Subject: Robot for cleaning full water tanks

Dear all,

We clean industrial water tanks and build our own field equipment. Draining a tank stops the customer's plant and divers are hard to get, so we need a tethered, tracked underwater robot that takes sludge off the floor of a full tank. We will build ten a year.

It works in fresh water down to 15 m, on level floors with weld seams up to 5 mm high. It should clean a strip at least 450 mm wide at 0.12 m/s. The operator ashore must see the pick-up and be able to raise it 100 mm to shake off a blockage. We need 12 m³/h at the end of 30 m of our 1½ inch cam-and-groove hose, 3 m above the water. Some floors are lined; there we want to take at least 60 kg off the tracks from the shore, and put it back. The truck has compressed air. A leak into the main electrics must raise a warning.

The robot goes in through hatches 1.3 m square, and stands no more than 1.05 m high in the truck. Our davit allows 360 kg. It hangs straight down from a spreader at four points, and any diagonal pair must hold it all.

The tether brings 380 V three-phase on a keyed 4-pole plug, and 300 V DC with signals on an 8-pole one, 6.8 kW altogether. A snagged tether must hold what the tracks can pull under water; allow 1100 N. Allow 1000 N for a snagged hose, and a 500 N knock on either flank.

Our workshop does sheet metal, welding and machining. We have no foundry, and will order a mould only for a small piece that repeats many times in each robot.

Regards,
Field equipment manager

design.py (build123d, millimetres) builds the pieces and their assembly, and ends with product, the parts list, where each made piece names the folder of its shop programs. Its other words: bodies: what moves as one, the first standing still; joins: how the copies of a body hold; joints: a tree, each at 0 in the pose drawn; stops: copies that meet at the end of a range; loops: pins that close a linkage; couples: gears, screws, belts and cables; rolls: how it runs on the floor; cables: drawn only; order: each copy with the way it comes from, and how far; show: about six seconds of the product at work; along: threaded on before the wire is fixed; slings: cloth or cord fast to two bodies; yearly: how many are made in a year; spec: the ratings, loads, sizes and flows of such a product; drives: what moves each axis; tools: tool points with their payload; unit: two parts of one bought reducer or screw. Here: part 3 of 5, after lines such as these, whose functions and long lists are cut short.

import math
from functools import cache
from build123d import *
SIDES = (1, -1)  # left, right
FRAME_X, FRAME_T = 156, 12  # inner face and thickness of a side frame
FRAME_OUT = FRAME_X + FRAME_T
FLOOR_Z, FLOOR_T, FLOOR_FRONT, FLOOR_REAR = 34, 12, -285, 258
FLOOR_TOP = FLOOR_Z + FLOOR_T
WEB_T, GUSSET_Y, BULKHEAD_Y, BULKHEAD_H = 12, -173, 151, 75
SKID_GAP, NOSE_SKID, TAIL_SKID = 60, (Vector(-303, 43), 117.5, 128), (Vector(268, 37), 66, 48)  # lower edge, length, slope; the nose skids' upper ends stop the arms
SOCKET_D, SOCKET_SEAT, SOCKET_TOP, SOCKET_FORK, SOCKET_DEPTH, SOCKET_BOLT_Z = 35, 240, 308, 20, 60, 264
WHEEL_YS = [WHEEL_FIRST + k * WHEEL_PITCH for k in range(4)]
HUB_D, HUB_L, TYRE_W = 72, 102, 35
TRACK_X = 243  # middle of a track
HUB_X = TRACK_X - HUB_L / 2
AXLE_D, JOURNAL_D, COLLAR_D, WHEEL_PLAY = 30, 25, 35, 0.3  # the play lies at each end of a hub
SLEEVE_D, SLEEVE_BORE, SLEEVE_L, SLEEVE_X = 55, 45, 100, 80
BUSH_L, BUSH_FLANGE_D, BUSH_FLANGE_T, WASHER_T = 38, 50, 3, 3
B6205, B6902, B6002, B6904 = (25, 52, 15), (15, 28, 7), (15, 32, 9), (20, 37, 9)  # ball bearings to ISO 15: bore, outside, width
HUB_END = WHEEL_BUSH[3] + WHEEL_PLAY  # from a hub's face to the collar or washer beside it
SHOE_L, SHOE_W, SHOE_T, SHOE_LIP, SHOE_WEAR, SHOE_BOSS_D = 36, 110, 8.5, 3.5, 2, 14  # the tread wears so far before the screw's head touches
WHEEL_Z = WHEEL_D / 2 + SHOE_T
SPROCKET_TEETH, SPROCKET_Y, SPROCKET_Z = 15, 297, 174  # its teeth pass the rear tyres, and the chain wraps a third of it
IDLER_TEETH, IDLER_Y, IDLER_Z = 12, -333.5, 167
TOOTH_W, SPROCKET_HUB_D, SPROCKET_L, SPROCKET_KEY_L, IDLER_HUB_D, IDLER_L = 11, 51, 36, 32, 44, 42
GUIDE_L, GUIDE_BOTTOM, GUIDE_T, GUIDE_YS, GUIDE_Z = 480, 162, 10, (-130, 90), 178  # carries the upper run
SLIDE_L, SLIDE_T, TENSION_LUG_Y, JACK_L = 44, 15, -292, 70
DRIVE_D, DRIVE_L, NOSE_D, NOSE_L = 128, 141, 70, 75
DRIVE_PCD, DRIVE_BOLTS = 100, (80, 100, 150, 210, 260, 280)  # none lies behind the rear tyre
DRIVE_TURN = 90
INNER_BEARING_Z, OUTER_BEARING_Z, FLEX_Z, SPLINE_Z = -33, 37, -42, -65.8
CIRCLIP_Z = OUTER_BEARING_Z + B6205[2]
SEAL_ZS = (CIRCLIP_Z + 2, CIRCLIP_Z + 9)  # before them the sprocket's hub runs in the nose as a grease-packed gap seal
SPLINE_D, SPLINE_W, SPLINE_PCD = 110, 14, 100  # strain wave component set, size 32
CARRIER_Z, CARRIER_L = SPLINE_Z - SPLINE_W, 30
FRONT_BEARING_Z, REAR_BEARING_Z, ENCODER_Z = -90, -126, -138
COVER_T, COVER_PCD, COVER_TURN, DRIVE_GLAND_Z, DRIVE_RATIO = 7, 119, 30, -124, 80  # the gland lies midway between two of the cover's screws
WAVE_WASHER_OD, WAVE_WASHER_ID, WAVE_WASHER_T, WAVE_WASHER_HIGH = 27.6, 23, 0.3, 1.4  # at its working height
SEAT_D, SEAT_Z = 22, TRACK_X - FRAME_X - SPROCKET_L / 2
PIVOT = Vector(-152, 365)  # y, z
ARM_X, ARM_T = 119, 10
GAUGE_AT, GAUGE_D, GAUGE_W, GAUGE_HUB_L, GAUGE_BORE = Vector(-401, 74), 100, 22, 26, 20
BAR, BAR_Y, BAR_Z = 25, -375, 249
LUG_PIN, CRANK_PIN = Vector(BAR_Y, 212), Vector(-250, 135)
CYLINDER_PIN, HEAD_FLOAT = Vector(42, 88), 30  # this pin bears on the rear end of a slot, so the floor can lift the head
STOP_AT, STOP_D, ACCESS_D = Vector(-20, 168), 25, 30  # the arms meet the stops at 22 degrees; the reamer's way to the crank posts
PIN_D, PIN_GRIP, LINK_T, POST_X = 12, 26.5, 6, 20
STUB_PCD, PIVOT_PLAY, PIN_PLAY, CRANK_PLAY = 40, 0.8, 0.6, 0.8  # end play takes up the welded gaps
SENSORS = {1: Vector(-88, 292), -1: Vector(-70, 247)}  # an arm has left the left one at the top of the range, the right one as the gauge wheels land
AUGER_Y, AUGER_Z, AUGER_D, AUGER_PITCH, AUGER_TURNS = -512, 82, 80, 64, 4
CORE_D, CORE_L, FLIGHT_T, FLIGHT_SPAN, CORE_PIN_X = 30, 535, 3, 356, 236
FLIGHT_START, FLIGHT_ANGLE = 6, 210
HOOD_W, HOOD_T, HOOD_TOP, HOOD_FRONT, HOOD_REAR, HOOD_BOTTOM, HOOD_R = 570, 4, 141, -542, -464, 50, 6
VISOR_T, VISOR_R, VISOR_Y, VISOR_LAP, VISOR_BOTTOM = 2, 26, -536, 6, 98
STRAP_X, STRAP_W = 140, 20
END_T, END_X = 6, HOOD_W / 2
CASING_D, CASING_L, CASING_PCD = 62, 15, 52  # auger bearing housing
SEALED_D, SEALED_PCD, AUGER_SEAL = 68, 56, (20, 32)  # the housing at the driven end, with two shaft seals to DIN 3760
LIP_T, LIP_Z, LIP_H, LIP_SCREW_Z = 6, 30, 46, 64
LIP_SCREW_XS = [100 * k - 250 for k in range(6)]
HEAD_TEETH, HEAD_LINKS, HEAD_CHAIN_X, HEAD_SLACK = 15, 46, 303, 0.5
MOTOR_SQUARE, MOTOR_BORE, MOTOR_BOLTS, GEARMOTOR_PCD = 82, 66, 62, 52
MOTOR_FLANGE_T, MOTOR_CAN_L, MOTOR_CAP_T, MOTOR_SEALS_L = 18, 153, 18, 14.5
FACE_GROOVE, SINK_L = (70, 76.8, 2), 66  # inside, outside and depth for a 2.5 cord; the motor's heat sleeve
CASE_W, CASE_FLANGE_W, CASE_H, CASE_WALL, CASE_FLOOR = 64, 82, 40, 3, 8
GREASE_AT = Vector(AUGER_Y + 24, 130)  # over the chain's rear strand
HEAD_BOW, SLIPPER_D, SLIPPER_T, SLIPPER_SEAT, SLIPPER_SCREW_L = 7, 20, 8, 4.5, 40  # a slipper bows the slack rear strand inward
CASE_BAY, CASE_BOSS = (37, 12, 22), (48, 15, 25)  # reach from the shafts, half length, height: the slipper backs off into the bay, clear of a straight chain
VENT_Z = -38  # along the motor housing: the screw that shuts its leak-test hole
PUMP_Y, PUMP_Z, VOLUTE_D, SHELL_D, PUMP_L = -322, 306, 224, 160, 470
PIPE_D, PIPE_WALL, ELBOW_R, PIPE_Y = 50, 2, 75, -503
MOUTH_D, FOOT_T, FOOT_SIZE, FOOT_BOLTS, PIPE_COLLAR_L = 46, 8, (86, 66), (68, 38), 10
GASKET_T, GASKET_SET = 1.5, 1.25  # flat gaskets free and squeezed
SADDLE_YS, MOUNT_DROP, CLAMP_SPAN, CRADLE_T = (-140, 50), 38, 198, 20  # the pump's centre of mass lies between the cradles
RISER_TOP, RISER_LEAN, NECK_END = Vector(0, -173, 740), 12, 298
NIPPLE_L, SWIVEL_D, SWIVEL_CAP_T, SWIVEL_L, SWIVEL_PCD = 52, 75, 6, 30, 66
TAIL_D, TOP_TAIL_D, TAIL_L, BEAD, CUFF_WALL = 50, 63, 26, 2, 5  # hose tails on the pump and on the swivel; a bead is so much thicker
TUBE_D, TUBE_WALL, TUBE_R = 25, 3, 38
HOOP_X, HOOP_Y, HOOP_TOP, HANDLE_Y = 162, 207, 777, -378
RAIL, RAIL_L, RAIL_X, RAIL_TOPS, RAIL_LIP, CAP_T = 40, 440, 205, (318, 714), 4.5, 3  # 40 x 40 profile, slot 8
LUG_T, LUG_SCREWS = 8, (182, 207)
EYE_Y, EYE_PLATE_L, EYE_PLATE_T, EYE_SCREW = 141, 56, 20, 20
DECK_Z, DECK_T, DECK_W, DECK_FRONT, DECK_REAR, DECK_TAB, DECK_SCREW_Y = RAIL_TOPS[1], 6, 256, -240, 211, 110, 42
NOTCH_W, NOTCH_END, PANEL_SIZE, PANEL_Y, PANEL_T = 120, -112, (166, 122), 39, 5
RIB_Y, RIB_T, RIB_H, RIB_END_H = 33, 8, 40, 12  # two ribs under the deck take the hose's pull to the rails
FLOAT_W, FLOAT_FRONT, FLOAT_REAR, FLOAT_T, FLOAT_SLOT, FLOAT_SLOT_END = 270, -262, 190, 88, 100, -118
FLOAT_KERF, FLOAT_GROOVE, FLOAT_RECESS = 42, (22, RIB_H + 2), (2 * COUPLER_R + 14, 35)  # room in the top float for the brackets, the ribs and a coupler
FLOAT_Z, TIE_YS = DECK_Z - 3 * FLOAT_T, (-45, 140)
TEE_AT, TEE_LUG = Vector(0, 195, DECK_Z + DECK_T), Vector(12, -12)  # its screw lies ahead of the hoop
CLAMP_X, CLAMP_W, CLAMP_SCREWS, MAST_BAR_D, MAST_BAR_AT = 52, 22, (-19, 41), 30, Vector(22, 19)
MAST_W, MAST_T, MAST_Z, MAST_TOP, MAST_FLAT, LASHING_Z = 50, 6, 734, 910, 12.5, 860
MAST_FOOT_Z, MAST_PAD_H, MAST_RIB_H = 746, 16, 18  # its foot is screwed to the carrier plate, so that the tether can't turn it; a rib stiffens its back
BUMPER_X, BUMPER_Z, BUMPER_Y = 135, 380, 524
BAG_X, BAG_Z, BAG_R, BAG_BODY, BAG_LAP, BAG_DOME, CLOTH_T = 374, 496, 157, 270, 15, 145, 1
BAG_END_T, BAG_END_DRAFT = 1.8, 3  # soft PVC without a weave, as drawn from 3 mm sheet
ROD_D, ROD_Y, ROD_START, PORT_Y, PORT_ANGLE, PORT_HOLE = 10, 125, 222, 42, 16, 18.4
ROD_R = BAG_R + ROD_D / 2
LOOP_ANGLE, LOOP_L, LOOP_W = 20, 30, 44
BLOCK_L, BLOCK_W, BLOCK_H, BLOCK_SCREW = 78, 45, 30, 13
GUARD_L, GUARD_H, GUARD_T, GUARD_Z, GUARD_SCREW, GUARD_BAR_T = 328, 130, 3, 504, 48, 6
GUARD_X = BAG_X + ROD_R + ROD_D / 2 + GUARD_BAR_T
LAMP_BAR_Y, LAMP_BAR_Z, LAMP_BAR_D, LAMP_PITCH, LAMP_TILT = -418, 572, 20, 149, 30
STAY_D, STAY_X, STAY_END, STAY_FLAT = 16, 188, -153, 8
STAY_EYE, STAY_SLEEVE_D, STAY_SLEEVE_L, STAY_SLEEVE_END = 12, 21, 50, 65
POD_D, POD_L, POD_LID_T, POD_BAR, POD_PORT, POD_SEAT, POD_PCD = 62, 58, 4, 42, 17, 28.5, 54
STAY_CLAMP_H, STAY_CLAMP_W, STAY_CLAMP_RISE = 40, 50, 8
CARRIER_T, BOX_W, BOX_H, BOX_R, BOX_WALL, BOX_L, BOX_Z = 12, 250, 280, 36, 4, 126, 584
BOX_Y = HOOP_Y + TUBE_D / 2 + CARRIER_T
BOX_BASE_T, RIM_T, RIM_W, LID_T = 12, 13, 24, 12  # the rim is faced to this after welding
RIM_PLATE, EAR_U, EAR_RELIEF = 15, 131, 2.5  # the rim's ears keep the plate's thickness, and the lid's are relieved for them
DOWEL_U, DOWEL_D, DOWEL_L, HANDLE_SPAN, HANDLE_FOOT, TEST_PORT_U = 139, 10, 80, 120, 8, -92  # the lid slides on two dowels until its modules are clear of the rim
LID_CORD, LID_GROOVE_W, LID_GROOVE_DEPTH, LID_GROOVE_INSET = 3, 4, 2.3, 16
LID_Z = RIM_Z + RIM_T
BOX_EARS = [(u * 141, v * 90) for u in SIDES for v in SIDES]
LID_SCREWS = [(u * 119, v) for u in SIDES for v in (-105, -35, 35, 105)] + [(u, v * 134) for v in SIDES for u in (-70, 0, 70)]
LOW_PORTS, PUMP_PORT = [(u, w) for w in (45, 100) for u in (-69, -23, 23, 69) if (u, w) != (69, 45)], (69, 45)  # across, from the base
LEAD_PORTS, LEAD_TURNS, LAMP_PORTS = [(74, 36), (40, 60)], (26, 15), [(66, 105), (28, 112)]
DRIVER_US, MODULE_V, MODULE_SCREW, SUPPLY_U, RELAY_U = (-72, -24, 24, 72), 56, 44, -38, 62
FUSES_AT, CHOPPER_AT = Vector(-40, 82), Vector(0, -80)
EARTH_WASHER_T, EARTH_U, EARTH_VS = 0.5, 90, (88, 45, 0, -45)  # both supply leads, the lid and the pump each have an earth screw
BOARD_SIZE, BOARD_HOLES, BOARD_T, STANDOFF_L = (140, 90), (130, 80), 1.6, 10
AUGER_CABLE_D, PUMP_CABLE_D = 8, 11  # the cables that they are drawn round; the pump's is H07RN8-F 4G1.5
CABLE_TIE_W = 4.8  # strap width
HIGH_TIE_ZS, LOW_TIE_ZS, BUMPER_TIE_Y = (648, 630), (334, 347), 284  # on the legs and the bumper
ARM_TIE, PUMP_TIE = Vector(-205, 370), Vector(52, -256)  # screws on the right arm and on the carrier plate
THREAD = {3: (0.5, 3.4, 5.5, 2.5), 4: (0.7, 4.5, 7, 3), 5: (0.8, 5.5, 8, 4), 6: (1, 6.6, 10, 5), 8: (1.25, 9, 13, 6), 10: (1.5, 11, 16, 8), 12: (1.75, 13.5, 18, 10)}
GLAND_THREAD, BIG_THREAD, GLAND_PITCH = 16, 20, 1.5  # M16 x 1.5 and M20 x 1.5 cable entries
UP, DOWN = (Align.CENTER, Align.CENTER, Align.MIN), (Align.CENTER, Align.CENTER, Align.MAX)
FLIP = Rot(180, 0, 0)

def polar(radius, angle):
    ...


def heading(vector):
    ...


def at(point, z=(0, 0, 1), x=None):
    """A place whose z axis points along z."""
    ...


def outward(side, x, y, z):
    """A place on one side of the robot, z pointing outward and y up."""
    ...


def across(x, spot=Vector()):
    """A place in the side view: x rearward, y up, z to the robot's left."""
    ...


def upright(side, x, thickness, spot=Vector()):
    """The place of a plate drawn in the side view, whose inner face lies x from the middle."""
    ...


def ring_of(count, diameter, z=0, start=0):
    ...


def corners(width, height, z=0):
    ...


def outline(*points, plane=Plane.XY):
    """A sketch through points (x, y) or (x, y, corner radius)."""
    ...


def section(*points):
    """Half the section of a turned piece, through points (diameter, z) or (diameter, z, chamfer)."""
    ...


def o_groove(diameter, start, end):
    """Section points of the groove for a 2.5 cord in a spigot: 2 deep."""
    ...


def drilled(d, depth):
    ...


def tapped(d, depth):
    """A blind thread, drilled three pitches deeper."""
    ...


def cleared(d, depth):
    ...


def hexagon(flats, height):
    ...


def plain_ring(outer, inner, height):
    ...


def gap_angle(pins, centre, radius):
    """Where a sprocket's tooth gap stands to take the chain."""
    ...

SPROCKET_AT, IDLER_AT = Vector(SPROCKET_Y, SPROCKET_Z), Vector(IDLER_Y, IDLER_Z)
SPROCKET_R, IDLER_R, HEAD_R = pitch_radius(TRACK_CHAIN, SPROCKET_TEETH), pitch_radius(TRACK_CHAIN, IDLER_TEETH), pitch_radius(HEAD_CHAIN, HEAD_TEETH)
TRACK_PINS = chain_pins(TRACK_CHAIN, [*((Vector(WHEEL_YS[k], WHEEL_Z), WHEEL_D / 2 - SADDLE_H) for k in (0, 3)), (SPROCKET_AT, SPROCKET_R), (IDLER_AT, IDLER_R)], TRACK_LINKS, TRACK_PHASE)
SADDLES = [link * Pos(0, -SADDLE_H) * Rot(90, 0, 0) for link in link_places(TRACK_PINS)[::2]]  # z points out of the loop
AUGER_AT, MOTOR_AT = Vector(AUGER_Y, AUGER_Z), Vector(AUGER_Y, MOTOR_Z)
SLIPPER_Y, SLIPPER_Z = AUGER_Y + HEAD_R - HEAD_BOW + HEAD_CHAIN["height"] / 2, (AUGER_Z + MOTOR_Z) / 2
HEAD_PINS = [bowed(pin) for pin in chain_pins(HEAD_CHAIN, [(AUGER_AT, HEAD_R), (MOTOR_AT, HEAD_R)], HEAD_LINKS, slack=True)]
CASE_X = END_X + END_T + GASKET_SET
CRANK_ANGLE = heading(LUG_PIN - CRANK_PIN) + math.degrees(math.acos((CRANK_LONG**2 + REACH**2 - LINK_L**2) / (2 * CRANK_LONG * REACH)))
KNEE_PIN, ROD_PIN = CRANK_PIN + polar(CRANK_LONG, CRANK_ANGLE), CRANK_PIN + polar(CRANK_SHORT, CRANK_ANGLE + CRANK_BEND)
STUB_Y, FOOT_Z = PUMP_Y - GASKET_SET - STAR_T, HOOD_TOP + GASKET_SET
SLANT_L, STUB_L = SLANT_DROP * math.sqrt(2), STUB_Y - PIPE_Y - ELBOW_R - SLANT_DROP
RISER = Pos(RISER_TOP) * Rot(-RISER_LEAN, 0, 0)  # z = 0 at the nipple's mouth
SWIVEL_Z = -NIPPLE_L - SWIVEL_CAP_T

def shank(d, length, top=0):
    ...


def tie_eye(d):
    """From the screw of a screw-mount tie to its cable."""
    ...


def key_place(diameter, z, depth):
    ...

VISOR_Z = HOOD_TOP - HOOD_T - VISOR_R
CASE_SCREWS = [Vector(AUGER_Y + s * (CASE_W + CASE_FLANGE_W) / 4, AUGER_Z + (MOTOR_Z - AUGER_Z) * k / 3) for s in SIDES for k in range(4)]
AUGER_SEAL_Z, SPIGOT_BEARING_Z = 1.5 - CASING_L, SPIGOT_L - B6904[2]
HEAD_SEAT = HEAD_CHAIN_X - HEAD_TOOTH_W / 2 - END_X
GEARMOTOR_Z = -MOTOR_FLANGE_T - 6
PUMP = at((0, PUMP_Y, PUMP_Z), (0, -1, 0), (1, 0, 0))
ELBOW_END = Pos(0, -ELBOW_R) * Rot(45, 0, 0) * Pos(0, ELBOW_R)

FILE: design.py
@cache
def make_rail_lug():
    """The hoop's leg passes through its origin."""
    near, far = RAIL_X - HOOP_X - RAIL / 2, RAIL_X - HOOP_X + RAIL / 2
    with BuildPart() as lug:
        extrude(outline((-19, -19, 17), (near - 4, -19, 8), (near + 4, -36, 5), (far - 2, -36, 5), (far - 2, 13, 5), (near - 4, 19, 8), (-19, 19, 17)), amount=LUG_T / 2, both=True)
        Hole(TUBE_D / 2 + 0.15)
        with Locations(*[(RAIL_X - HOOP_X, y - HOOP_Y) for y in LUG_SCREWS]):
            Hole(THREAD[8][1] / 2)
    return lug.part


def rail_outline():
    """One side's corners, turned four times."""
    half = RAIL / 2
    side = [(half - 2, -half), (half, 2 - half), (half, -4.1), (half - RAIL_LIP, -4.1), (half - RAIL_LIP, -10), (half - 7.5, -10), (half - 12.2, -5), (half - 12.2, 5), (half - 7.5, 10), (half - RAIL_LIP, 10), (half - RAIL_LIP, 4.1), (half, 4.1)]
    return [Vector(p).rotate(Axis.Z, 90 * k) for k in range(4) for p in side]


RAIL_CORE = 6.8


@cache
def make_rail():
    with BuildPart() as rail:
        extrude(outline(*rail_outline()), amount=RAIL_L / 2, both=True)
        Hole(RAIL_CORE / 2)
    return rail.part


@cache
def make_rail_cap():
    with BuildPart() as cap:
        with BuildSketch():
            RectangleRounded(RAIL, RAIL, 3)
        extrude(amount=CAP_T)
        revolve(shank(RAIL_CORE + 0.04, 10), Axis.Z)
    return cap.part


@cache
def make_eye_plate():
    with BuildPart() as plate:
        Box(RAIL, EYE_PLATE_L, EYE_PLATE_T, align=UP)
        Hole(5)  # M10
        with Locations(*[(0, s * EYE_SCREW) for s in SIDES]):
            Hole(THREAD[8][1] / 2)
    return plate.part


@cache
def make_deck():
    half = [(NOTCH_W / 2, NOTCH_END, 12), (NOTCH_W / 2, DECK_FRONT, 6), (DECK_W / 2, DECK_FRONT, 10), (DECK_W / 2, -DECK_TAB / 2, 10),
            (RAIL_X + RAIL / 2 - 2, -DECK_TAB / 2, 6), (RAIL_X + RAIL / 2 - 2, DECK_TAB / 2, 6), (DECK_W / 2, DECK_TAB / 2, 10), (DECK_W / 2, DECK_REAR, 10)]
    with BuildPart() as deck:
        extrude(outline(*half, *[(-p[0], *p[1:]) for p in half[::-1]]), amount=DECK_T)
        with BuildSketch():
            with Locations((0, PANEL_Y)):
                RectangleRounded(*PANEL_SIZE, 12)
        extrude(amount=DECK_T, mode=Mode.SUBTRACT)
        with Locations(*corners(2 * RAIL_X, 2 * DECK_SCREW_Y, DECK_T)):
            cleared(8, DECK_T)
        with Locations(*[(0, y, DECK_T) for y in TIE_YS]):
            cleared(10, DECK_T)
        with Locations(TEE_AT + TEE_LUG - Vector(0, 0, DECK_Z)):
            drilled(4, DECK_T)
    return deck.part


@cache
def make_deck_rib():
    end = RAIL_X - RAIL / 2 - 2
    with BuildPart() as rib:
        extrude(outline((-end, 0), (-end, -RIB_END_H, 5), (-40, -RIB_H, 100), (40, -RIB_H, 100), (end, -RIB_END_H, 5), (end, 0)), amount=RIB_T / 2, both=True)
    return rib.part


@cache
def make_deck_panel():
    with BuildPart() as panel:
        with BuildSketch():
            RectangleRounded(PANEL_SIZE[0] - 1, PANEL_SIZE[1] - 1, 11.5)
        extrude(amount=PANEL_T)
    return panel.part


def float_block(*kerf):
    half = [*kerf, (FLOAT_SLOT / 2, FLOAT_SLOT_END, 20), (FLOAT_SLOT / 2, FLOAT_FRONT, 16), (FLOAT_W / 2, FLOAT_FRONT, 20), (FLOAT_W / 2, FLOAT_REAR, 20)]
    with BuildPart() as block:
        extrude(outline(*half, *[(-p[0], *p[1:]) for p in half[::-1]]), amount=FLOAT_T)
        chamfer(block.edges().group_by(Axis.Z)[0] + block.edges().group_by(Axis.Z)[-1], 2)
        with Locations(*[(0, y) for y in TIE_YS]):
            Hole(6)
    return block.part


@cache
def make_float():
    return float_block()


RECESS_Y = RISER_TOP.Y - 5


@cache
def make_top_float():
    with BuildPart() as block:
        add(float_block((FLOAT_KERF / 2, RIB_Y + FLOAT_GROOVE[0], 12), (FLOAT_KERF / 2, FLOAT_SLOT_END, 5)))
        with Locations(*[(0, s * RIB_Y, FLOAT_T) for s in SIDES]):
            Box(2 * FLOAT_W, *FLOAT_GROOVE, align=DOWN, mode=Mode.SUBTRACT)
        with Locations((0, RECESS_Y, FLOAT_T)):
            drilled(*FLOAT_RECESS)
    return block.part


@cache
def make_air_tee():
    """Push-in tee for 6 mm tube, with a screw lug."""
    with BuildPart() as tee:
        with Locations((0, 0, 7)):
            Cylinder(7, 44, rotation=(0, 90, 0))
            Cylinder(6.5, 20, rotation=(90, 0, 0), align=UP)
            Cylinder(3.1, 44, rotation=(0, 90, 0), mode=Mode.SUBTRACT)
            Cylinder(3.05, 20, rotation=(90, 0, 0), align=UP, mode=Mode.SUBTRACT)
        with Locations(TEE_LUG):
            Box(14, 14, 6, align=UP)
            Hole(THREAD[4][1] / 2)
    return tee.part


def mast_clamp(low, high):
    """The hoop's top runs along z through the origin; x is rearward."""
    with BuildPart() as half:
        extrude(outline((CLAMP_SCREWS[0] - 9, low), (CLAMP_SCREWS[1] + 9, low), (CLAMP_SCREWS[1] + 9, high, 3), (CLAMP_SCREWS[0] - 9, high, 3)), amount=CLAMP_W / 2, both=True)
        Hole(TUBE_D / 2)
    return half.part


CLAMP_HIGH, CLAMP_LOW = 32, -22


@cache
def make_mast_clamp():
    with BuildPart() as clamp:
        add(mast_clamp(0.5, CLAMP_HIGH))
        with Locations(*[at((x, CLAMP_HIGH, 0), (0, 1, 0)) for x in CLAMP_SCREWS]):
            drilled(11, 6.5)
            cleared(6, CLAMP_HIGH)
        with Locations(MAST_BAR_AT):
            Hole(THREAD[8][1] / 2)
    return clamp.part


@cache
def make_mast_clamp_cap():
    with BuildPart() as cap:
        add(mast_clamp(-0.5, CLAMP_LOW))
        with Locations(*[at((x, -0.5, 0), (0, 1, 0)) for x in CLAMP_SCREWS]):
            drilled(6, -CLAMP_LOW)
    return cap.part


MAST_BAR_L, MAST_SCREW_X, MAST_BAR_Z = 2 * CLAMP_X - CLAMP_W, 13, HOOP_TOP + MAST_BAR_AT.Y
MAST_Y = HOOP_Y + MAST_BAR_AT.X + MAST_FLAT


@cache
def make_mast_bar():
    with BuildPart() as bar:
        revolve(section((0, -MAST_BAR_L / 2), (MAST_BAR_D, -MAST_BAR_L / 2, 1), (MAST_BAR_D, MAST_BAR_L / 2, 1), (0, MAST_BAR_L / 2)), Axis.Z)
        with Locations(Pos(0, 0, MAST_BAR_L / 2), Pos(0, 0, -MAST_BAR_L / 2) * FLIP):
            tapped(8, 16)
        with Locations((MAST_FLAT, 0, 0)):
            Box(10, MAST_BAR_D, MAST_W + 1, align=(Align.MIN, Align.CENTER, Align.CENTER), mode=Mode.SUBTRACT)
        with Locations(*[at((MAST_FLAT, 0, s * MAST_SCREW_X), (1, 0, 0)) for s in SIDES]):
            tapped(6, 14)
    return bar.part


@cache
def make_mast():
    """The tether is lashed through the holes."""
    with BuildPart() as mast:
        with BuildSketch():
            with Locations((0, (MAST_Z + MAST_TOP) / 2)):
                RectangleRounded(MAST_W, MAST_TOP - MAST_Z, 2)
            with Locations((0, LASHING_Z)):
                with GridLocations(24, 13, 2, 4):
                    Circle(3, mode=Mode.SUBTRACT)
            with Locations(*[(s * MAST_SCREW_X, z) for s in SIDES for z in (MAST_BAR_Z, MAST_FOOT_Z)]):
                Circle(THREAD[6][1] / 2, mode=Mode.SUBTRACT)
        extrude(amount=MAST_T)
    return mast.part


@cache
def make_mast_rib():
    """Drawn in the side view, from the mast's back."""
    low, high = MAST_Z + 6, LASHING_Z + 30
    with BuildPart() as rib:
        extrude(outline((0, low), (6, low), (MAST_RIB_H, MAST_BAR_Z - 10, 30), (MAST_RIB_H, MAST_BAR_Z + 10, 30), (4, high), (0, high)), amount=MAST_T / 2, both=True)
    return rib.part


@cache
def make_mast_pad():
    with BuildPart() as pad:
        with BuildSketch():
            RectangleRounded(MAST_W - 8, MAST_PAD_H, 2)
        extrude(amount=MAST_Y - BOX_Y)
        with Locations(*[(s * MAST_SCREW_X, 0) for s in SIDES]):
            Hole(THREAD[6][1] / 2)
    return pad.part


# Lift bags; a bag's axis is z, and its two ports lie on +x and -x

@cache
def make_bag_panel():
    with BuildPart() as panel:
        with Locations((0, 0, -BAG_BODY / 2)):
            add(plain_ring(2 * BAG_R, 2 * (BAG_R - CLOTH_T), BAG_BODY))
        with Locations(*[at((s * BAG_R, 0, PORT_Y), (s, 0, 0)) for s in SIDES]):
            drilled(PORT_HOLE, 5)
    return panel.part


def bag_end_form(inset, lap=BAG_LAP):
    """The bag's end, filled, from its lap to the tip. The lap has draft, and is a snug fit in the panel."""
    with BuildPart() as form:
        with BuildSketch(Plane.XZ):
            with BuildLine():
                dome = EllipticalCenterArc((0, 0), BAG_R - CLOTH_T - 0.6 - inset, BAG_DOME - inset, start_angle=BAG_END_DRAFT, arc_size=87 - BAG_END_DRAFT)
                edge = (dome @ 0).X + ((dome @ 0).Y + lap) * math.tan(math.radians(BAG_END_DRAFT))
                Polyline(dome @ 1, (0, (dome @ 1).Y), (0, -lap), (edge, -lap), dome @ 0)
            make_face()
        revolve(axis=Axis.Z)
    return form.part


@cache
def make_bag_end():
    with BuildPart() as end:
        add(bag_end_form(0))
        add(bag_end_form(BAG_END_T), mode=Mode.SUBTRACT)
    return end.part


def loop_form(lift):
    """What lies under a surface so far above the underside of a hoop loop, and beyond its edges."""
    crown, foot, edge = ROD_D / 2 + 0.2 + lift, BAG_R + lift, LOOP_W / 2 + 5
    with BuildPart() as form:
        revolve(outline((BAG_R - 8, -edge), (foot, -edge), (foot, -crown - 2.5, 3.5 - lift), (ROD_R + crown, -crown + 0.5, crown - 1.4), (ROD_R + crown, crown - 0.5, crown - 1.4), (foot, crown + 2.5, 3.5 - lift),
                        (foot, edge), (BAG_R - 8, edge), plane=Plane.XZ.rotated((0, 0, -8))), Axis.Z, 16)
    return form.part


@cache
def make_bag_loop():
    with BuildPart() as loop:
        add(loop_form(CLOTH_T))
        add(loop_form(0), mode=Mode.SUBTRACT)
        Box(4 * BAG_R, LOOP_L, LOOP_W, mode=Mode.INTERSECT)
    return loop.part


PORT_H, G_QUARTER = 6, 13.16  # G1/4 to ISO 228


@cache
def make_bag_port():
    with BuildPart() as port:
        revolve(section((G_QUARTER, -5), (18, -5, 0.5), (18, 0), (26, 0), (26, PORT_H, 1.5), (G_QUARTER, PORT_H)), Axis.Z)
    return port.part


@cache
def make_air_fitting():
    with BuildPart() as fitting:
        revolve(section((0, -7), (G_QUARTER, -7, 0.7), (G_QUARTER, 0), (14, 0), (14, 20, 0.6), (10, 20), (10, 23), (0, 23)), Axis.Z)
        add(hexagon(17, 6))
        Hole(3.1)
    return fitting.part


@cache
def make_relief_valve():
    with BuildPart() as valve:
        revolve(section((0, -7), (G_QUARTER, -7, 0.7), (G_QUARTER, 0), (15, 0), (15, 16, 1), (0, 16)), Axis.Z)
        add(hexagon(17, 6))
    return valve.part


@cache
def make_bag_hoop():
    with BuildPart() as hoop_rod:
        with BuildLine() as path:
            Line((ROD_START - BAG_X, ROD_R), (0, ROD_R))
            ThreePointArc((0, ROD_R), (ROD_R, 0), (0, -ROD_R))
            Line((0, -ROD_R), (ROD_START - BAG_X, -ROD_R))
        with BuildSketch(Plane((ROD_START - BAG_X, ROD_R, 0), z_dir=(1, 0, 0))):
            Circle(ROD_D / 2)
        sweep(path=path.line)
    return hoop_rod.part


BLOCK_ROD = RAIL_TOPS[1] - RAIL - BAG_Z - ROD_R
BLOCK_END, BLOCK_SET_X = BLOCK_L - RAIL / 2, 40


@cache
def make_hoop_block():
    """z = 0 on the rail, over its slot; x points outward."""
    with BuildPart() as block:
        with Locations((BLOCK_END - BLOCK_L / 2, 0)):
            Box(BLOCK_L, BLOCK_W, BLOCK_H, align=UP)
        with Locations(*[(0, s * BLOCK_SCREW, BLOCK_H) for s in SIDES]):
            drilled(14, BLOCK_H - 15)
            cleared(8, BLOCK_H)
        with Locations(at((BLOCK_END, 0, BLOCK_ROD), (1, 0, 0))):
            drilled(ROD_D + 0.2, RAIL_X + BLOCK_END - ROD_START + 1)
        with Locations((BLOCK_SET_X, 0, BLOCK_H)):
            drilled(8, BLOCK_H - BLOCK_ROD)
    return block.part


@cache
def make_guard_bar():
    with BuildPart() as bar:
        with BuildSketch():
            RectangleRounded(22, 2 * GUARD_SCREW + 22, 3)
        extrude(amount=GUARD_BAR_T)
        with Locations(*[(0, s * GUARD_SCREW) for s in SIDES]):
            Hole(3)  # M6
    return bar.part


@cache
def make_guard_plate():
    with BuildPart() as plate:
        with BuildSketch():
            RectangleRounded(GUARD_L, GUARD_H, 14)
        extrude(amount=GUARD_T)
        with Locations(*corners(2 * ROD_Y, 2 * GUARD_SCREW)):
            Hole(THREAD[6][1] / 2)
    return plate.part


# Lamp bar

STAY_CLAMP_SCREW, STAY_CAP_T = 18, 17


@cache
def make_stay_clamp():
    """The hoop's leg stands on the origin; x points outward."""
    reach = STAY_X - HOOP_X
    with BuildPart() as clamp:
        with Locations((0.5, 0)):
            Box(reach + 12, STAY_CLAMP_W, STAY_CLAMP_H, align=(Align.MIN, Align.CENTER, Align.CENTER))
        Hole(TUBE_D / 2)
        with Locations(at((reach, STAY_CLAMP_W / 2, STAY_CLAMP_RISE), (0, 1, 0))):
            drilled(STAY_D + 0.5, STAY_CLAMP_W)
        with Locations(*[at((0.5, s * STAY_CLAMP_SCREW, -STAY_CLAMP_RISE), (-1, 0, 0)) for s in SIDES]):
            tapped(6, 15)
        with Locations(at((reach, 0, -STAY_CLAMP_H / 2), (0, 0, -1))):
            drilled(8, STAY_CLAMP_H / 2 + STAY_CLAMP_RISE)
    return clamp.part


@cache
def make_stay_clamp_cap():
    with BuildPart() as cap:
        with Locations((-0.5, 0)):
            Box(STAY_CAP_T, STAY_CLAMP_W, 25, align=(Align.MAX, Align.CENTER, Align.CENTER))
        Hole(TUBE_D / 2)
        with Locations(*[at((-0.5, s * STAY_CLAMP_SCREW, 0), (1, 0, 0)) for s in SIDES]):
            cleared(6, STAY_CAP_T)
    return cap.part


STAY_L = STAY_END - LAMP_BAR_Y - STAY_FLAT


@cache
def make_stay():
    with BuildPart() as stay:
        Cylinder(STAY_D / 2, STAY_L, align=DOWN)
        tapped(8, 18)
        with Locations(at((STAY_D / 2, 0, STAY_EYE - STAY_L), (1, 0, 0))):
            drilled(6, STAY_D)
    return stay.part


@cache
def make_lamp_bar():
    with BuildPart() as bar:
        Cylinder(LAMP_BAR_D / 2, 2 * STAY_X + 20)
        for s in SIDES:
            with Locations((STAY_FLAT, 0, s * (STAY_X + 1))):
                Box(5, LAMP_BAR_D, 18, align=(Align.MIN, Align.CENTER, Align.CENTER), mode=Mode.SUBTRACT)
            with Locations(at((STAY_FLAT, 0, s * STAY_X), (1, 0, 0))):
                cleared(8, LAMP_BAR_D)
    return bar.part


@cache
def make_pod():
    """z = 0 under the lid; the bar runs along x, the cable leaves along y."""
    with BuildPart() as pod:
        revolve(section((0, -POD_L), (POD_D, -POD_L, 1.5), (POD_D, 0, 0.5), (46, 0, 0.8), (46, -29), (0, -29)), Axis.Z)
        with Locations(at((POD_D / 2, 0, -POD_BAR), (1, 0, 0))):
            drilled(LAMP_BAR_D + 0.5, POD_D)
        for s in SIDES:
            with Locations(at((0, s * POD_D / 2, -POD_PORT), (0, s, 0))):
                drilled(22, POD_D / 2 - POD_SEAT)
                drilled(GLAND_THREAD, 12)
        with Locations(at((0, -POD_D / 2, -POD_BAR), (0, -1, 0))):
            drilled(8, POD_D / 2)
        with Locations(*ring_of(2, POD_PCD)):
            tapped(3, 7)
    return pod.part

@cache
def make_pod_lid():
    """A rebate under its rim takes the blade that prises it off."""
    with BuildPart() as lid:
        revolve(section((0, -7.5), (45.9, -7.5, 0.6), *o_groove(45.9, -5.4, -2), (45.9, 0), (POD_D - 3.5, 0), (POD_D - 3.5, 1.2), (POD_D, 1.2), (POD_D, POD_LID_T, 1), (0, POD_LID_T)), Axis.Z)
        with Locations(*ring_of(2, POD_PCD, POD_LID_T)):
            cleared(3, POD_LID_T)
    return lid.part


def port_stud():
    return (0, -6), (GLAND_THREAD, -6, 0.6), (GLAND_THREAD, 0)


@cache
def make_lamp():
    with BuildPart() as lamp:
        revolve(section(*port_stud(), (21, 0), (21, 5), (46, 8), (68, 24), (68, 70, 1.5), (56, 70), (56, 62), (0, 62)), Axis.Z)
    return lamp.part


@cache
def make_window(diameter, z):
    with BuildPart() as glass:
        with Locations((0, 0, z)):
            Cylinder(diameter / 2, 5, align=UP)
    return glass.part


@cache
def make_camera():
    with BuildPart() as camera:
        revolve(section(*port_stud(), (21, 0), (21, 4), (29, 4, 1), (29, 50, 1), (22, 50), (22, 44), (0, 44)), Axis.Z)
    return camera.part


@cache
def make_underwater_plug():
    with BuildPart() as plug:
        revolve(section(*port_stud(), (15, 0), (15, 10), (22, 10), (31, 18), (31, 36, 0.5), (29, 36), (29, 38), (31, 38, 0.5), (31, 58, 2), (0, 58)), Axis.Z)
        add(hexagon(18, 6))
    return plug.part


@cache
def make_gland_boot():
    with BuildPart() as boot:
        revolve(section((9.2, 21), (14, 21), (12, 66), (9.2, 66)), Axis.Z)
    return boot.part


# Electronics housing: z = 0 on the carrier plate, z rearward, y up

BOX = at((0, BOX_Y, BOX_Z), (0, 1, 0), (-1, 0, 0))


def box_outline(grow):
    with BuildSketch() as rounded:
        RectangleRounded(BOX_W + 2 * grow, BOX_H + 2 * grow, BOX_R + grow)
    return rounded.sketch


def port_place(u, w, end):
    return at((u, end * BOX_H / 2, w), (0, end, 0), (1, 0, 0))


@cache
def make_carrier_plate():
    low, high, tab, foot = BUMPER_Z - 26 - BOX_Z, BOX_H / 2 - 20, PUMP_TIE.X, MAST_FOOT_Z - BOX_Z
    ear = [(s * MAST_W / 2, *corner) for s in SIDES for corner in ((high, 8), (foot + 12, 4))[::s]]  # for the mast's foot
    with BuildPart() as plate:
        extrude(outline((-HOOP_X - 4, low, 8), (tab - 16, low, 6), (tab - 16, PUMP_TIE.Y - 12, 8), (tab + 26, PUMP_TIE.Y - 12, 8), (tab + 26, low, 6), (HOOP_X + 4, low, 8), (HOOP_X + 4, high, 8), *ear, (-HOOP_X - 4, high, 8)), amount=-CARRIER_T)
        with BuildSketch():
            with Locations((0, -10)):
                RectangleRounded(160, 160, 25)
            with Locations(*[(s * HOOP_X, sum(HIGH_TIE_ZS) / 2 - BOX_Z) for s in SIDES]):
                RectangleRounded(22, 32, 4)  # cable ties pass behind the legs
        extrude(amount=-CARRIER_T, mode=Mode.SUBTRACT)
        with Locations(*BOX_EARS):
            drilled(8, CARRIER_T)
        with Locations(PUMP_TIE):
            drilled(5, CARRIER_T)
        with Locations(*[(s * MAST_SCREW_X, foot) for s in SIDES]):
            drilled(6, CARRIER_T)  # M6
        with Locations(*[(s * BUMPER_X, BUMPER_Z - BOX_Z) for s in SIDES]):
            drilled(10, CARRIER_T)  # they flood the bumper
    return plate.part


@cache
def make_box_base():
    with BuildPart() as base:
        with BuildSketch():
            add(box_outline(5))
            with Locations(*[(0, v) for _, v in BOX_EARS[:2]]):
                RectangleRounded(2 * BOX_EARS[0][0] + 26, 30, 8)
        extrude(amount=BOX_BASE_T)
        with Locations(*[(u, v, BOX_BASE_T) for u, v in BOX_EARS]):
            cleared(8, BOX_BASE_T)
        with Locations(*corners(*BOARD_HOLES, BOX_BASE_T)):
            tapped(3, 6)
        with Locations(*[(spot.X + s * MODULE_SCREW, spot.Y, BOX_BASE_T) for spot in (FUSES_AT, CHOPPER_AT) for s in SIDES], *[(EARTH_U, v, BOX_BASE_T) for v in EARTH_VS]):
            tapped(4, 7)
    return base.part


@cache
def make_box_wall():
    with BuildPart() as wall:
        with BuildSketch(Plane.XY.offset(BOX_BASE_T)):
            add(box_outline(0))
            add(box_outline(-BOX_WALL), mode=Mode.SUBTRACT)
        extrude(amount=BOX_L)
        with Locations(*[port_place(u, w, -1) for u, w in LOW_PORTS], *[port_place(u, w, 1) for u, w in LAMP_PORTS]):
            drilled(GLAND_THREAD, BOX_WALL)
        with Locations(port_place(*PUMP_PORT, -1)):
            drilled(BIG_THREAD, BOX_WALL)
        with Locations(*[port_place(u, w, 1) for u, w in LEAD_PORTS]):
            drilled(BIG_THREAD + 0.5, BOX_WALL)  # plain: a lead is aimed, then drawn onto its face seal by its nut
    return wall.part


def box_band(outer, inner):
    with BuildSketch() as band:
        add(box_outline(outer))
        add(box_outline(inner), mode=Mode.SUBTRACT)
    return band.sketch


def lid_outline():
    with BuildSketch() as shape:
        add(box_outline(4))
        RectangleRounded(2 * DOWEL_U + 26, 30, 10)
    return shape.sketch


@cache
def make_box_rim():
    with BuildPart() as rim:
        extrude(lid_outline(), amount=RIM_PLATE)
        extrude(box_outline(4 - RIM_W), amount=RIM_PLATE, mode=Mode.SUBTRACT)
        with Locations((0, 0, RIM_T)):
            Box(2 * EAR_U, 2 * BOX_H, RIM_PLATE, align=UP, mode=Mode.SUBTRACT)
        with Locations(*[(u, v, RIM_T) for u, v in LID_SCREWS]):
            tapped(5, 7.3)
        with Locations(*ring_of(2, 2 * DOWEL_U, RIM_PLATE)):
            drilled(DOWEL_D, RIM_PLATE)
    return rim.part


def lid_groove():
    return box_band(LID_GROOVE_W / 2 - LID_GROOVE_INSET, -LID_GROOVE_W / 2 - LID_GROOVE_INSET)


@cache
def make_lid_o_ring():
    """As it lies in its groove."""
    path = box_outline(-LID_GROOVE_INSET).wire()
    with BuildPart() as ring:
        with BuildSketch(Plane(path @ 0, z_dir=path % 0)):
            Circle(LID_CORD / 2)
        sweep(path=path)
    return ring.part


MODULES = [(u, -MODULE_V) for u in DRIVER_US] + [(SUPPLY_U, MODULE_V), (RELAY_U, MODULE_V)]
MODULE_SCREWS = [(u, v + s * MODULE_SCREW) for u, v in MODULES for s in SIDES]


@cache
def make_box_lid():
    """It is the heat sink of the power modules."""
    with BuildPart() as lid:
        extrude(lid_outline(), amount=LID_T)
        extrude(lid_groove(), amount=LID_GROOVE_DEPTH, mode=Mode.SUBTRACT)
        with PolarLocations(EAR_U - 1, 2):
            Box(30, 60, EAR_RELIEF, align=(Align.MIN, Align.CENTER, Align.MIN), mode=Mode.SUBTRACT)
        with Locations(*LID_SCREWS):
            Hole(THREAD[5][1] / 2)
        with Locations(*[Pos(spot) * FLIP for spot in (*MODULE_SCREWS, (EARTH_U, 0))]):
            tapped(4, 7)
        with Locations(*ring_of(2, 2 * DOWEL_U, LID_T)):
            drilled(DOWEL_D + 0.5, LID_T)
        with Locations(*ring_of(2, HANDLE_SPAN, LID_T)):
            tapped(5, 7)
        with Locations((TEST_PORT_U, 0, LID_T)):
            drilled(GLAND_THREAD, LID_T)  # the housing is proved under vacuum here before a dive
    return lid.part


@cache
def make_module(width, height):
    """A cased power module on a base plate, with a row of plug-in terminals."""
    with BuildPart() as module:
        Box(width, 2 * MODULE_SCREW + 12, 3, align=UP)
        Box(width, 2 * MODULE_SCREW - 14, height, align=UP)
        with Locations((0, 0, height)):
            Box(width - 8, 16, 8, align=UP)
        with Locations(*[(0, s * MODULE_SCREW, 3) for s in SIDES]):
            cleared(4, 3)
    return module.part


@cache
def make_control_board():
    with BuildPart() as board:
        Box(*BOARD_SIZE, BOARD_T, align=UP)
        with Locations(*corners(*BOARD_HOLES)):
            Hole(1.6)
    return board.part


LEAD_RISE, LEAD_R, LEAD_BEND, LEAD_RUN = 90, 75, 100, 25
LEAD_END = Pos(0, -LEAD_R, LEAD_RISE) * Rot(LEAD_BEND, 0, 0) * Pos(0, LEAD_R, LEAD_RUN)


@cache
def make_tether_lead():
    """A stiff moulded lead on an M20 x 1.5 penetrator; it bends toward -y."""
    with BuildPart() as lead:
        revolve(section((0, -8), (BIG_THREAD, -8, 0.8), (BIG_THREAD, 20), (17, 30), (17, LEAD_RISE), (0, LEAD_RISE)), Axis.Z)
        add(hexagon(27, 8))  # an O-ring lies in its underside
        revolve(lead.faces().sort_by(Axis.Z)[-1], Axis((0, -LEAD_R, LEAD_RISE), (1, 0, 0)), LEAD_BEND)
        with Locations(LEAD_END):
            Cylinder(8.5, LEAD_RUN, align=DOWN)
    return lead.part


@cache
def make_tether_plug(pins, pin_d, key_angle):
    """The two differ in their pins and in their key, so neither takes the other's socket."""
    with BuildPart() as plug:
        revolve(section((0, 0), (22, 0), (40, 12), (40, 38, 2), (32, 38), (32, 28), (0, 28)), Axis.Z)
        with Locations(*ring_of(pins, 20, 28)):
            Cylinder(pin_d / 2, 8, align=UP)
        with Locations(Location(polar(15.5, key_angle) + Vector(0, 0, 28), (0, 0, key_angle))):
            Box(4, 4, 10, align=UP)
    return plug.part


# Where every copy lies. What is pushed or screwed in goes in against its place's z.

def lift(z):
    return Pos(0, 0, z)


def spin(angle):
    return Rot(0, 0, angle)


def facing(side, angle):
    """Turns an outward place so that its x points at an angle of the side view."""
    return spin(angle if side > 0 else 180 - angle)


def each(places, *offsets):
    return [place * offset for place in places for offset in offsets]


QUARTERS = [(s, t) for s in SIDES for t in SIDES]
AXLES = [outward(s, HUB_X, y, WHEEL_Z) for s in SIDES for y in WHEEL_YS]
SLEEVE_Z = SLEEVE_X - HUB_X
IDLER_AXLES = [outward(s, FRAME_OUT, *tuple(IDLER_AT)[:2]) for s in SIDES]
IDLERS = [outward(s, TRACK_X - IDLER_L / 2, IDLER_Y, IDLER_Z) * facing(s, gap_angle(TRACK_PINS, IDLER_AT, IDLER_R)) for s in SIDES]
JACKS = [at((s * (FRAME_X - SLIDE_T + 4), IDLER_Y + SLIDE_L / 2, IDLER_Z), (0, 1, 0)) for s in SIDES]
TRACKS = [across(s * TRACK_X) for s in SIDES]
DRIVES = [outward(s, FRAME_X, SPROCKET_Y, SPROCKET_Z) * facing(s, DRIVE_TURN) for s in SIDES]
OUTPUTS = [outward(s, FRAME_X, SPROCKET_Y, SPROCKET_Z) * facing(s, gap_angle(TRACK_PINS, SPROCKET_AT, SPROCKET_R)) for s in SIDES]
REDUCER_SEAT = lift(SPLINE_Z) * FLIP * spin(-90)
STUBS = [outward(s, FRAME_OUT, PIVOT.X, PIVOT.Y) for s in SIDES]
GAUGES = [at((s * ARM_X, GAUGE_AT.X, GAUGE_AT.Y), (-s, 0, 0)) for s in SIDES]
LINK_PINS = [across(PIN_GRIP / 2, spot) for spot in (LUG_PIN, KNEE_PIN, ROD_PIN, CYLINDER_PIN)]
CYLINDER = across(0, CYLINDER_PIN) * spin(heading(ROD_PIN - CYLINDER_PIN))
AUGER_ENDS = [outward(s, END_X, AUGER_Y, AUGER_Z) for s in SIDES]
AUGER_TURN = gap_angle(HEAD_PINS, AUGER_AT, HEAD_R) % (360 / HEAD_TEETH)
AUGER = across(0, AUGER_AT) * spin(AUGER_TURN)
MOTOR = across(END_X, MOTOR_AT)
MOTOR_CAN = MOTOR * lift(-MOTOR_FLANGE_T)
MOTOR_CAP = MOTOR_CAN * lift(-MOTOR_CAN_L) * FLIP
CHAIN_SHAFTS = [AUGER * lift(END_X), MOTOR * spin(gap_angle(HEAD_PINS, MOTOR_AT, HEAD_R))]
LIP = at((0, HOOD_REAR, LIP_SCREW_Z), (0, 1, 0), (-1, 0, 0))
FOOT = Pos(0, PIPE_Y, FOOT_Z)
LOW_ELBOW = FOOT * lift(FOOT_T + PIPE_COLLAR_L) * spin(180)
HIGH_ELBOW = LOW_ELBOW * ELBOW_END * lift(SLANT_L)
CRADLES = [PUMP * lift(PUMP_Y - y) for y in SADDLE_YS]
CASE = across(CASE_X)
SLIPPER = at((HEAD_CHAIN_X, SLIPPER_Y, SLIPPER_Z), (0, 1, 0))
VENT = MOTOR_CAN * at((0, MOTOR_SQUARE / 2, VENT_Z), (0, 1, 0))
CUFFS = [RISER * lift(2 - NECK_END - TAIL_L), RISER * lift(SWIVEL_Z - SWIVEL_L - 2) * FLIP]
SOCKET_BOLTS = [outward(s, HOOP_X + SOCKET_D / 2, t * HOOP_Y, SOCKET_BOLT_Z) for s, t in QUARTERS]
RAILS = [at((s * RAIL_X, 0, top - RAIL / 2), (0, 1, 0), (1, 0, 0)) for top in RAIL_TOPS for s in SIDES]
LUG_SEATS = [Pos(s * RAIL_X, t * y, top) for top in RAIL_TOPS for s, t in QUARTERS for y in LUG_SCREWS]
EYES = [Pos(s * RAIL_X, t * EYE_Y, DECK_Z) for s, t in QUARTERS]
EYE_SEATS = each(EYES, *[Pos(0, s * EYE_SCREW) for s in SIDES])
DECK_SEATS = [Pos(s * RAIL_X, t * DECK_SCREW_Y, DECK_Z) for s, t in QUARTERS]
BLOCKS = [at((s * RAIL_X, t * ROD_Y, z), (0, 0, up), (s, 0, 0)) for z, up in ((RAIL_TOPS[0], 1), (DECK_Z - RAIL, -1)) for s, t in QUARTERS]
BLOCK_SEATS = each(BLOCKS, *[Pos(0, s * BLOCK_SCREW) for s in SIDES])
MAST_CLAMPS = [across(s * CLAMP_X, Vector(HOOP_Y, HOOP_TOP)) for s in SIDES]
MAST_BAR = across(0, Vector(HOOP_Y, HOOP_TOP) + MAST_BAR_AT)
MAST = at((0, MAST_Y, 0), (0, 1, 0), (-1, 0, 0))
BAGS = [at((s * BAG_X, 0, BAG_Z), (0, 1, 0), Vector(0, 0, 1).rotate(Axis.Y, s * PORT_ANGLE)) for s in SIDES]
BAG_PORTS = each(BAGS, *[at((s * BAG_R, 0, PORT_Y), (s, 0, 0)) for s in SIDES])
BAG_HOOPS = [at((s * BAG_X, t * ROD_Y, BAG_Z), (0, -s, 0), (s, 0, 0)) for s, t in QUARTERS]
GUARDS = [outward(s, GUARD_X, 0, GUARD_Z) for s in SIDES]
STAY_CLAMPS = [at((s * HOOP_X, -HOOP_Y, LAMP_BAR_Z - STAY_CLAMP_RISE), (0, 0, 1), (s, 0, 0)) for s in SIDES]
PODS = [Pos(k * LAMP_PITCH, LAMP_BAR_Y, LAMP_BAR_Z) * Rot(90 - LAMP_TILT, 0, 0) * lift(POD_BAR) for k in (1, -1, 0)]  # the lamps', the camera's
POD_TOPS, POD_BOTTOMS = (each(PODS, at((0, s * POD_SEAT, -POD_PORT), (0, s, 0))) for s in SIDES)
STAYS = [at((s * STAY_X, LAMP_BAR_Y + STAY_FLAT, LAMP_BAR_Z), (0, -1, 0), (s, 0, 0)) for s in SIDES]
LID = BOX * lift(LID_Z)
TEST_PORT, PUMP_GLAND = LID * Pos(TEST_PORT_U, 0, LID_T), BOX * port_place(*PUMP_PORT, -1)
LOW_GLANDS, LAMP_GLANDS = [BOX * port_place(u, w, -1) for u, w in LOW_PORTS], [BOX * port_place(u, w, 1) for u, w in LAMP_PORTS]
LEADS = [BOX * port_place(u, w, 1) * spin(180 - turn) for (u, w), turn in zip(LEAD_PORTS, LEAD_TURNS)]
MODULE_PLACES = [LID * Pos(spot) * FLIP for spot in MODULES]
BOARD = BOX * lift(BOX_BASE_T + STANDOFF_L)
FUSES, CHOPPER = (BOX * Pos(spot) * lift(BOX_BASE_T) * spin(90) for spot in (FUSES_AT, CHOPPER_AT))
EARTHS = [BOX * Pos(EARTH_U, v, BOX_BASE_T) * spin(math.copysign(90, v)) for v in EARTH_VS] + [LID * Pos(EARTH_U, 0) * FLIP * spin(180)]
CAMERA_TIES = [Pos(HOOP_X, t * HOOP_Y, HIGH_TIE_ZS[0]) for t in (-1, 1)] + [at((BUMPER_X, BUMPER_TIE_Y, BUMPER_Z), (0, 1, 0), (1, 0, 0))]
LAMP_TIES = [[Pos(-HOOP_X, t * HOOP_Y, z) * spin(180) for t in (-1, 1)] for z in HIGH_TIE_ZS[::-1]]
SENSOR_TIES, AUGER_TIE = [Pos(s * HOOP_X, HOOP_Y, LOW_TIE_ZS[0]) * spin(90 + 90 * s) for s in SIDES], Pos(-HOOP_X, HOOP_Y, LOW_TIE_ZS[1])
AIR_TIE = Pos(HOOP_X, HOOP_Y, HOOP_TOP - TUBE_R - CABLE_TIE_W / 2) * spin(-90)
EYE_TIES = [across(-ARM_X, ARM_TIE) * spin(90), BOX * Pos(PUMP_TIE)]
IN_EYES = [tie * at(tie_eye(d), (1, 0, 0), (0, 0, 1)) for tie, d in zip(EYE_TIES, (AUGER_CABLE_D, PUMP_CABLE_D))]

PLACES = {
    # Chassis
    "Side frame": [upright(s, FRAME_X, FRAME_T) for s in SIDES],
    "Floor": [lift(FLOOR_Z)],
    "Nose skid": [Pos(s * SKID_GAP / 2, *tuple(NOSE_SKID[0])[:2]) * Rot(NOSE_SKID[2], 0, 0) * lift(-FLOOR_T / 2) * Rot(0, 90 - 90 * s, 0) for s in SIDES],
    "Tail skid": [Pos(0, *tuple(TAIL_SKID[0])[:2]) * Rot(TAIL_SKID[2], 0, 0)],
    "Gusset": [at((0, GUSSET_Y + s * WEB_T / 2, FLOOR_TOP), (0, -s, 0), (s, 0, 0)) for s in SIDES],
    "Bulkhead": [at((0, BULKHEAD_Y + WEB_T / 2, FLOOR_TOP), (0, -1, 0), (1, 0, 0))],
    "Hoop socket": [Pos(s * HOOP_X, t * HOOP_Y, SOCKET_SEAT) for s, t in QUARTERS],
    "Crank post": [upright(s, POST_X, FRAME_T, CRANK_PIN) for s in SIDES],
    "Cylinder lug": [upright(s, PIN_GRIP / 2 - LINK_T, LINK_T, CYLINDER_PIN) for s in SIDES],
    "Tension lug": [at((s * FRAME_X, TENSION_LUG_Y + (1 - s) * FRAME_T / 2, IDLER_Z), (0, s, 0), (-s, 0, 0)) for s in SIDES],
    "Tilt stop": [outward(s, FRAME_OUT, STOP_AT.X, STOP_AT.Y) for s in SIDES],
    "Suspension sleeve": each(AXLES, lift(SLEEVE_Z)),
    # Running gear
    "Suspension bush": each(AXLES, lift(SLEEVE_Z + SLEEVE_L), lift(SLEEVE_Z) * FLIP),
    "Thrust washer": each(AXLES, lift(SLEEVE_Z + SLEEVE_L + BUSH_FLANGE_T)),
    "Bush washer": each(AXLES, lift(SLEEVE_Z - BUSH_FLANGE_T) * FLIP),
    "Axle screw": each(AXLES, lift(SLEEVE_Z - BUSH_FLANGE_T - WASHER_T) * FLIP),
    "Wheel axle": AXLES,
    "Wheel hub": AXLES,
    "Tyre": each(AXLES, lift(TYRE_W) * FLIP, lift(HUB_L - TYRE_W)),
    "Wheel bearing": each(AXLES, FLIP, lift(HUB_L)) + each(IDLERS, FLIP, lift(IDLER_L)),
    "End washer": each(AXLES, lift(HUB_L + HUB_END)) + each(IDLERS, lift(IDLER_L + HUB_END)),
    "End screw": each(AXLES, lift(HUB_L + HUB_END + WASHER_T)) + each(IDLERS, lift(IDLER_L + HUB_END + WASHER_T)),
    "Idler": IDLERS,
    "Idler axle": IDLER_AXLES,
    "Tension slide": each(IDLER_AXLES, lift(-FRAME_T) * FLIP),
    "Idler screw": each(IDLER_AXLES, lift(-FRAME_T - SLIDE_T) * FLIP),
    "Jack screw": each(JACKS, lift(JACK_L)),
    "Jack nut": each(JACKS, lift(TENSION_LUG_Y + FRAME_T - IDLER_Y - SLIDE_L / 2)),
    "Guide post": [outward(s, FRAME_OUT, y, GUIDE_Z) for s in SIDES for y in GUIDE_YS],
    "Track guide": each(TRACKS, lift(-GUIDE_T / 2)),
    "Guide screw": [outward(s, TRACK_X + GUIDE_T / 2, y, GUIDE_Z) for s in SIDES for y in GUIDE_YS],
    "Track chain": TRACKS,
    "Track shoe": each(TRACKS, *SADDLES),
    "Shoe screw": each(TRACKS, *each(SADDLES, lift(SHOE_T - SHOE_WEAR))),
    # Track drives
    "Drive housing": DRIVES,
    "Drive bolt": [drive * Pos(polar(DRIVE_PCD / 2, s * (a - DRIVE_TURN))) * lift(FRAME_T) for drive, s in zip(DRIVES, SIDES) for a in DRIVE_BOLTS],
    "Output bearing": each(DRIVES, lift(INNER_BEARING_Z + B6205[2]) * FLIP, lift(OUTER_BEARING_Z)),
    "Output shaft": OUTPUTS,
    "Circlip": each(OUTPUTS, lift(CIRCLIP_Z)),
    "Seal spacer": each(DRIVES, lift(CIRCLIP_Z)),
    "Output seal": each(DRIVES, *map(lift, SEAL_ZS)),
    "Sprocket key": each(OUTPUTS, key_place(SEAT_D, SEAT_Z + SPROCKET_L / 2, 3.5)),
    "Drive sprocket": each(OUTPUTS, lift(SEAT_Z)),
    "Sprocket washer": each(OUTPUTS, lift(SEAT_Z + SPROCKET_L)),
    "Sprocket screw": each(OUTPUTS, lift(SEAT_Z + SPROCKET_L + WASHER_T)),
    "Flexspline": each(OUTPUTS, REDUCER_SEAT),
    "Flexspline screw": each(OUTPUTS, *each(ring_of(8, 40, FLEX_Z - 6.83), FLIP)),
    "Circular spline": each(DRIVES, REDUCER_SEAT),
    "Wave generator": each(DRIVES, REDUCER_SEAT),
    "Motor carrier": DRIVES,
    "Carrier screw": each(DRIVES, *each(ring_of(12, SPLINE_PCD, CARRIER_Z - CARRIER_L - 4), FLIP)),
    "Stator": DRIVES,
    "Windings": DRIVES,
    "Rotor": DRIVES,
    "Rotor shaft": DRIVES,
    "Rotor bearing": each(DRIVES, lift(FRONT_BEARING_Z) * FLIP, lift(REAR_BEARING_Z) * FLIP),
    "Rotor key": each(DRIVES, key_place(14, SPLINE_Z - 10, 3)),
    "Rotor washer": each(DRIVES, lift(SPLINE_Z)),
    "Rotor screw": each(DRIVES, lift(SPLINE_Z + WASHER_T)),
    "Encoder magnet": each(DRIVES, lift(REAR_BEARING_Z - B6902[2] + 2) * FLIP),
    "Encoder": DRIVES,
    "Wave washer": each(DRIVES, lift(REAR_BEARING_Z - B6902[2] - WAVE_WASHER_HIGH)),
    "Drive cover": DRIVES,
    "Cover O-ring": each(DRIVES, lift(3.7 - DRIVE_L)),
    "Cover screw": each(DRIVES, *each(ring_of(6, COVER_PCD, -DRIVE_L - COVER_T, COVER_TURN), FLIP)),
    "Drive gland": each(DRIVES, at((DRIVE_D / 2 - 1.5, 0, DRIVE_GLAND_Z), (1, 0, 0))),
    # Head support and tilt linkage
    "Head arm": [upright(s, ARM_X, ARM_T) for s in SIDES],
    "Gauge axle": GAUGES,
    "Gauge wheel": each(GAUGES, lift(WHEEL_PLAY)),
    "Gauge screw": each(GAUGES, lift(-ARM_T) * FLIP),
    "Cross bar": [Pos(0, BAR_Y, BAR_Z)],
    "Link lug": [across(-FRAME_T / 2, LUG_PIN) * spin(180)],
    "Pivot bush": each(STUBS, lift(ARM_X + ARM_T - FRAME_OUT)),
    "Pivot stub": STUBS,
    "Stub screw": each(STUBS, *ring_of(3, STUB_PCD, 6, 90)),
    "Link bush": [across(FRAME_T / 2, spot) for spot in (LUG_PIN, KNEE_PIN, ROD_PIN, CYLINDER_PIN)],
    "Bell crank": [across(-FRAME_T / 2, CRANK_PIN) * spin(CRANK_ANGLE)],
    "Crank hub": [across(0, CRANK_PIN)],
    "Crank pin": [across(POST_X + FRAME_T, CRANK_PIN)],
    "Crank clip": [across(-POST_X - FRAME_T - CRANK_PLAY - 1.3, CRANK_PIN)],
    "Tilt link": [upright(s, PIN_GRIP / 2 - LINK_T, LINK_T, LUG_PIN) * spin(heading(KNEE_PIN - LUG_PIN)) for s in SIDES],
    "Link spacer": [across(0, (LUG_PIN + KNEE_PIN) / 2)],
    "Link pin": LINK_PINS,
    "Link clip": each(LINK_PINS, lift(-PIN_GRIP - PIN_PLAY - 1.1)),
    "Tilt cylinder": [CYLINDER],
    "Tilt rod": [CYLINDER],
    "Limit sensor": [outward(s, FRAME_OUT, SENSORS[s].X, SENSORS[s].Y) * facing(s, 0) for s in SIDES],
    # Auger head
    "Hood": [Location()],
    "Visor": [Location()],
    "Visor strap": [Pos(s * STRAP_X, VISOR_Y, VISOR_Z) for s in SIDES],
    "End plate": [upright(-1, END_X, END_T)],
    "Drive plate": [upright(1, END_X, END_T)],
    "Scraper lip": [LIP],
    "Lip strip": [LIP * lift(LIP_T)],
    "Lip screw": [LIP * Pos(x, 0, LIP_T + WASHER_T) for x in LIP_SCREW_XS],
    "Auger core": [AUGER],
    "Left flight": [outward(1, FLIGHT_START + k * AUGER_PITCH, AUGER_Y, AUGER_Z) * facing(1, FLIGHT_ANGLE) for k in range(AUGER_TURNS)],
    "Right flight": [outward(-1, FLIGHT_START + k * AUGER_PITCH, AUGER_Y, AUGER_Z) * facing(-1, FLIGHT_ANGLE) for k in range(AUGER_TURNS)],
    "Auger bearing housing": AUGER_ENDS[1:],
    "Auger bearing": AUGER_ENDS[1:],
    "Auger seal housing": AUGER_ENDS[:1],
    "Auger seal": each(AUGER_ENDS[:1], *[lift(AUGER_SEAL_Z + 7 * k) * FLIP for k in (1, 2)]),
    "Auger ball bearing": each(AUGER_ENDS[:1], lift(SPIGOT_BEARING_Z)),
    "Sunk housing screw": each(AUGER_ENDS[:1], *ring_of(3, SEALED_PCD, END_T, 90)),
    "Housing screw": each(AUGER_ENDS[1:], *ring_of(3, CASING_PCD, END_T, 90)),
    "Drive stub": CHAIN_SHAFTS[:1],
    "Idle stub": [AUGER * lift(-END_X) * FLIP],
    "Spring pin": [AUGER * at((0, 0, s * CORE_PIN_X), (0, -1, 0)) for s in SIDES],
    "Head key": each(CHAIN_SHAFTS, key_place(15, HEAD_SEAT + 12, 3)),
    "Head sprocket": each(CHAIN_SHAFTS, lift(HEAD_SEAT)),
    "Sprocket set screw": each(CHAIN_SHAFTS, at((15.5, 0, HEAD_SEAT + 15), (1, 0, 0))),
    "Head chain": [across(HEAD_CHAIN_X)],
    "Chain case": [CASE],
    "Case gasket": [CASE * lift(-(GASKET_SET + GASKET_T) / 2)],
    "Chain slipper": [SLIPPER],
    "Slipper screw": [SLIPPER * lift(SLIPPER_T - SLIPPER_SEAT + SLIPPER_SCREW_L)],
    "Slipper nut": [SLIPPER * lift(AUGER_Y + CASE_BOSS[0] - SLIPPER_Y)],
    "Case screw": [across(CASE_X + 4, spot) for spot in CASE_SCREWS],
    "Grease nipple": [across(CASE_X + CASE_H, GREASE_AT)],
    "Motor flange": [MOTOR],
    "Motor seal": each([MOTOR], lift(-MOTOR_SEALS_L), lift(7 - MOTOR_SEALS_L)),
    "Motor bearing": [MOTOR * lift(SPIGOT_BEARING_Z)],
    "Sprocket spacer": [MOTOR],
    "Gearmotor": [MOTOR],
    "Gearmotor shaft": CHAIN_SHAFTS[1:],
    "Gearmotor screw": each([MOTOR], *ring_of(4, GEARMOTOR_PCD, -6)),
    "Bonded seal": each([MOTOR], *ring_of(4, GEARMOTOR_PCD, -7)) + [VENT],
    "Vent screw": [VENT * lift(1)],
    "Heat sleeve": [MOTOR * lift(GEARMOTOR_Z - 58 - SINK_L)],
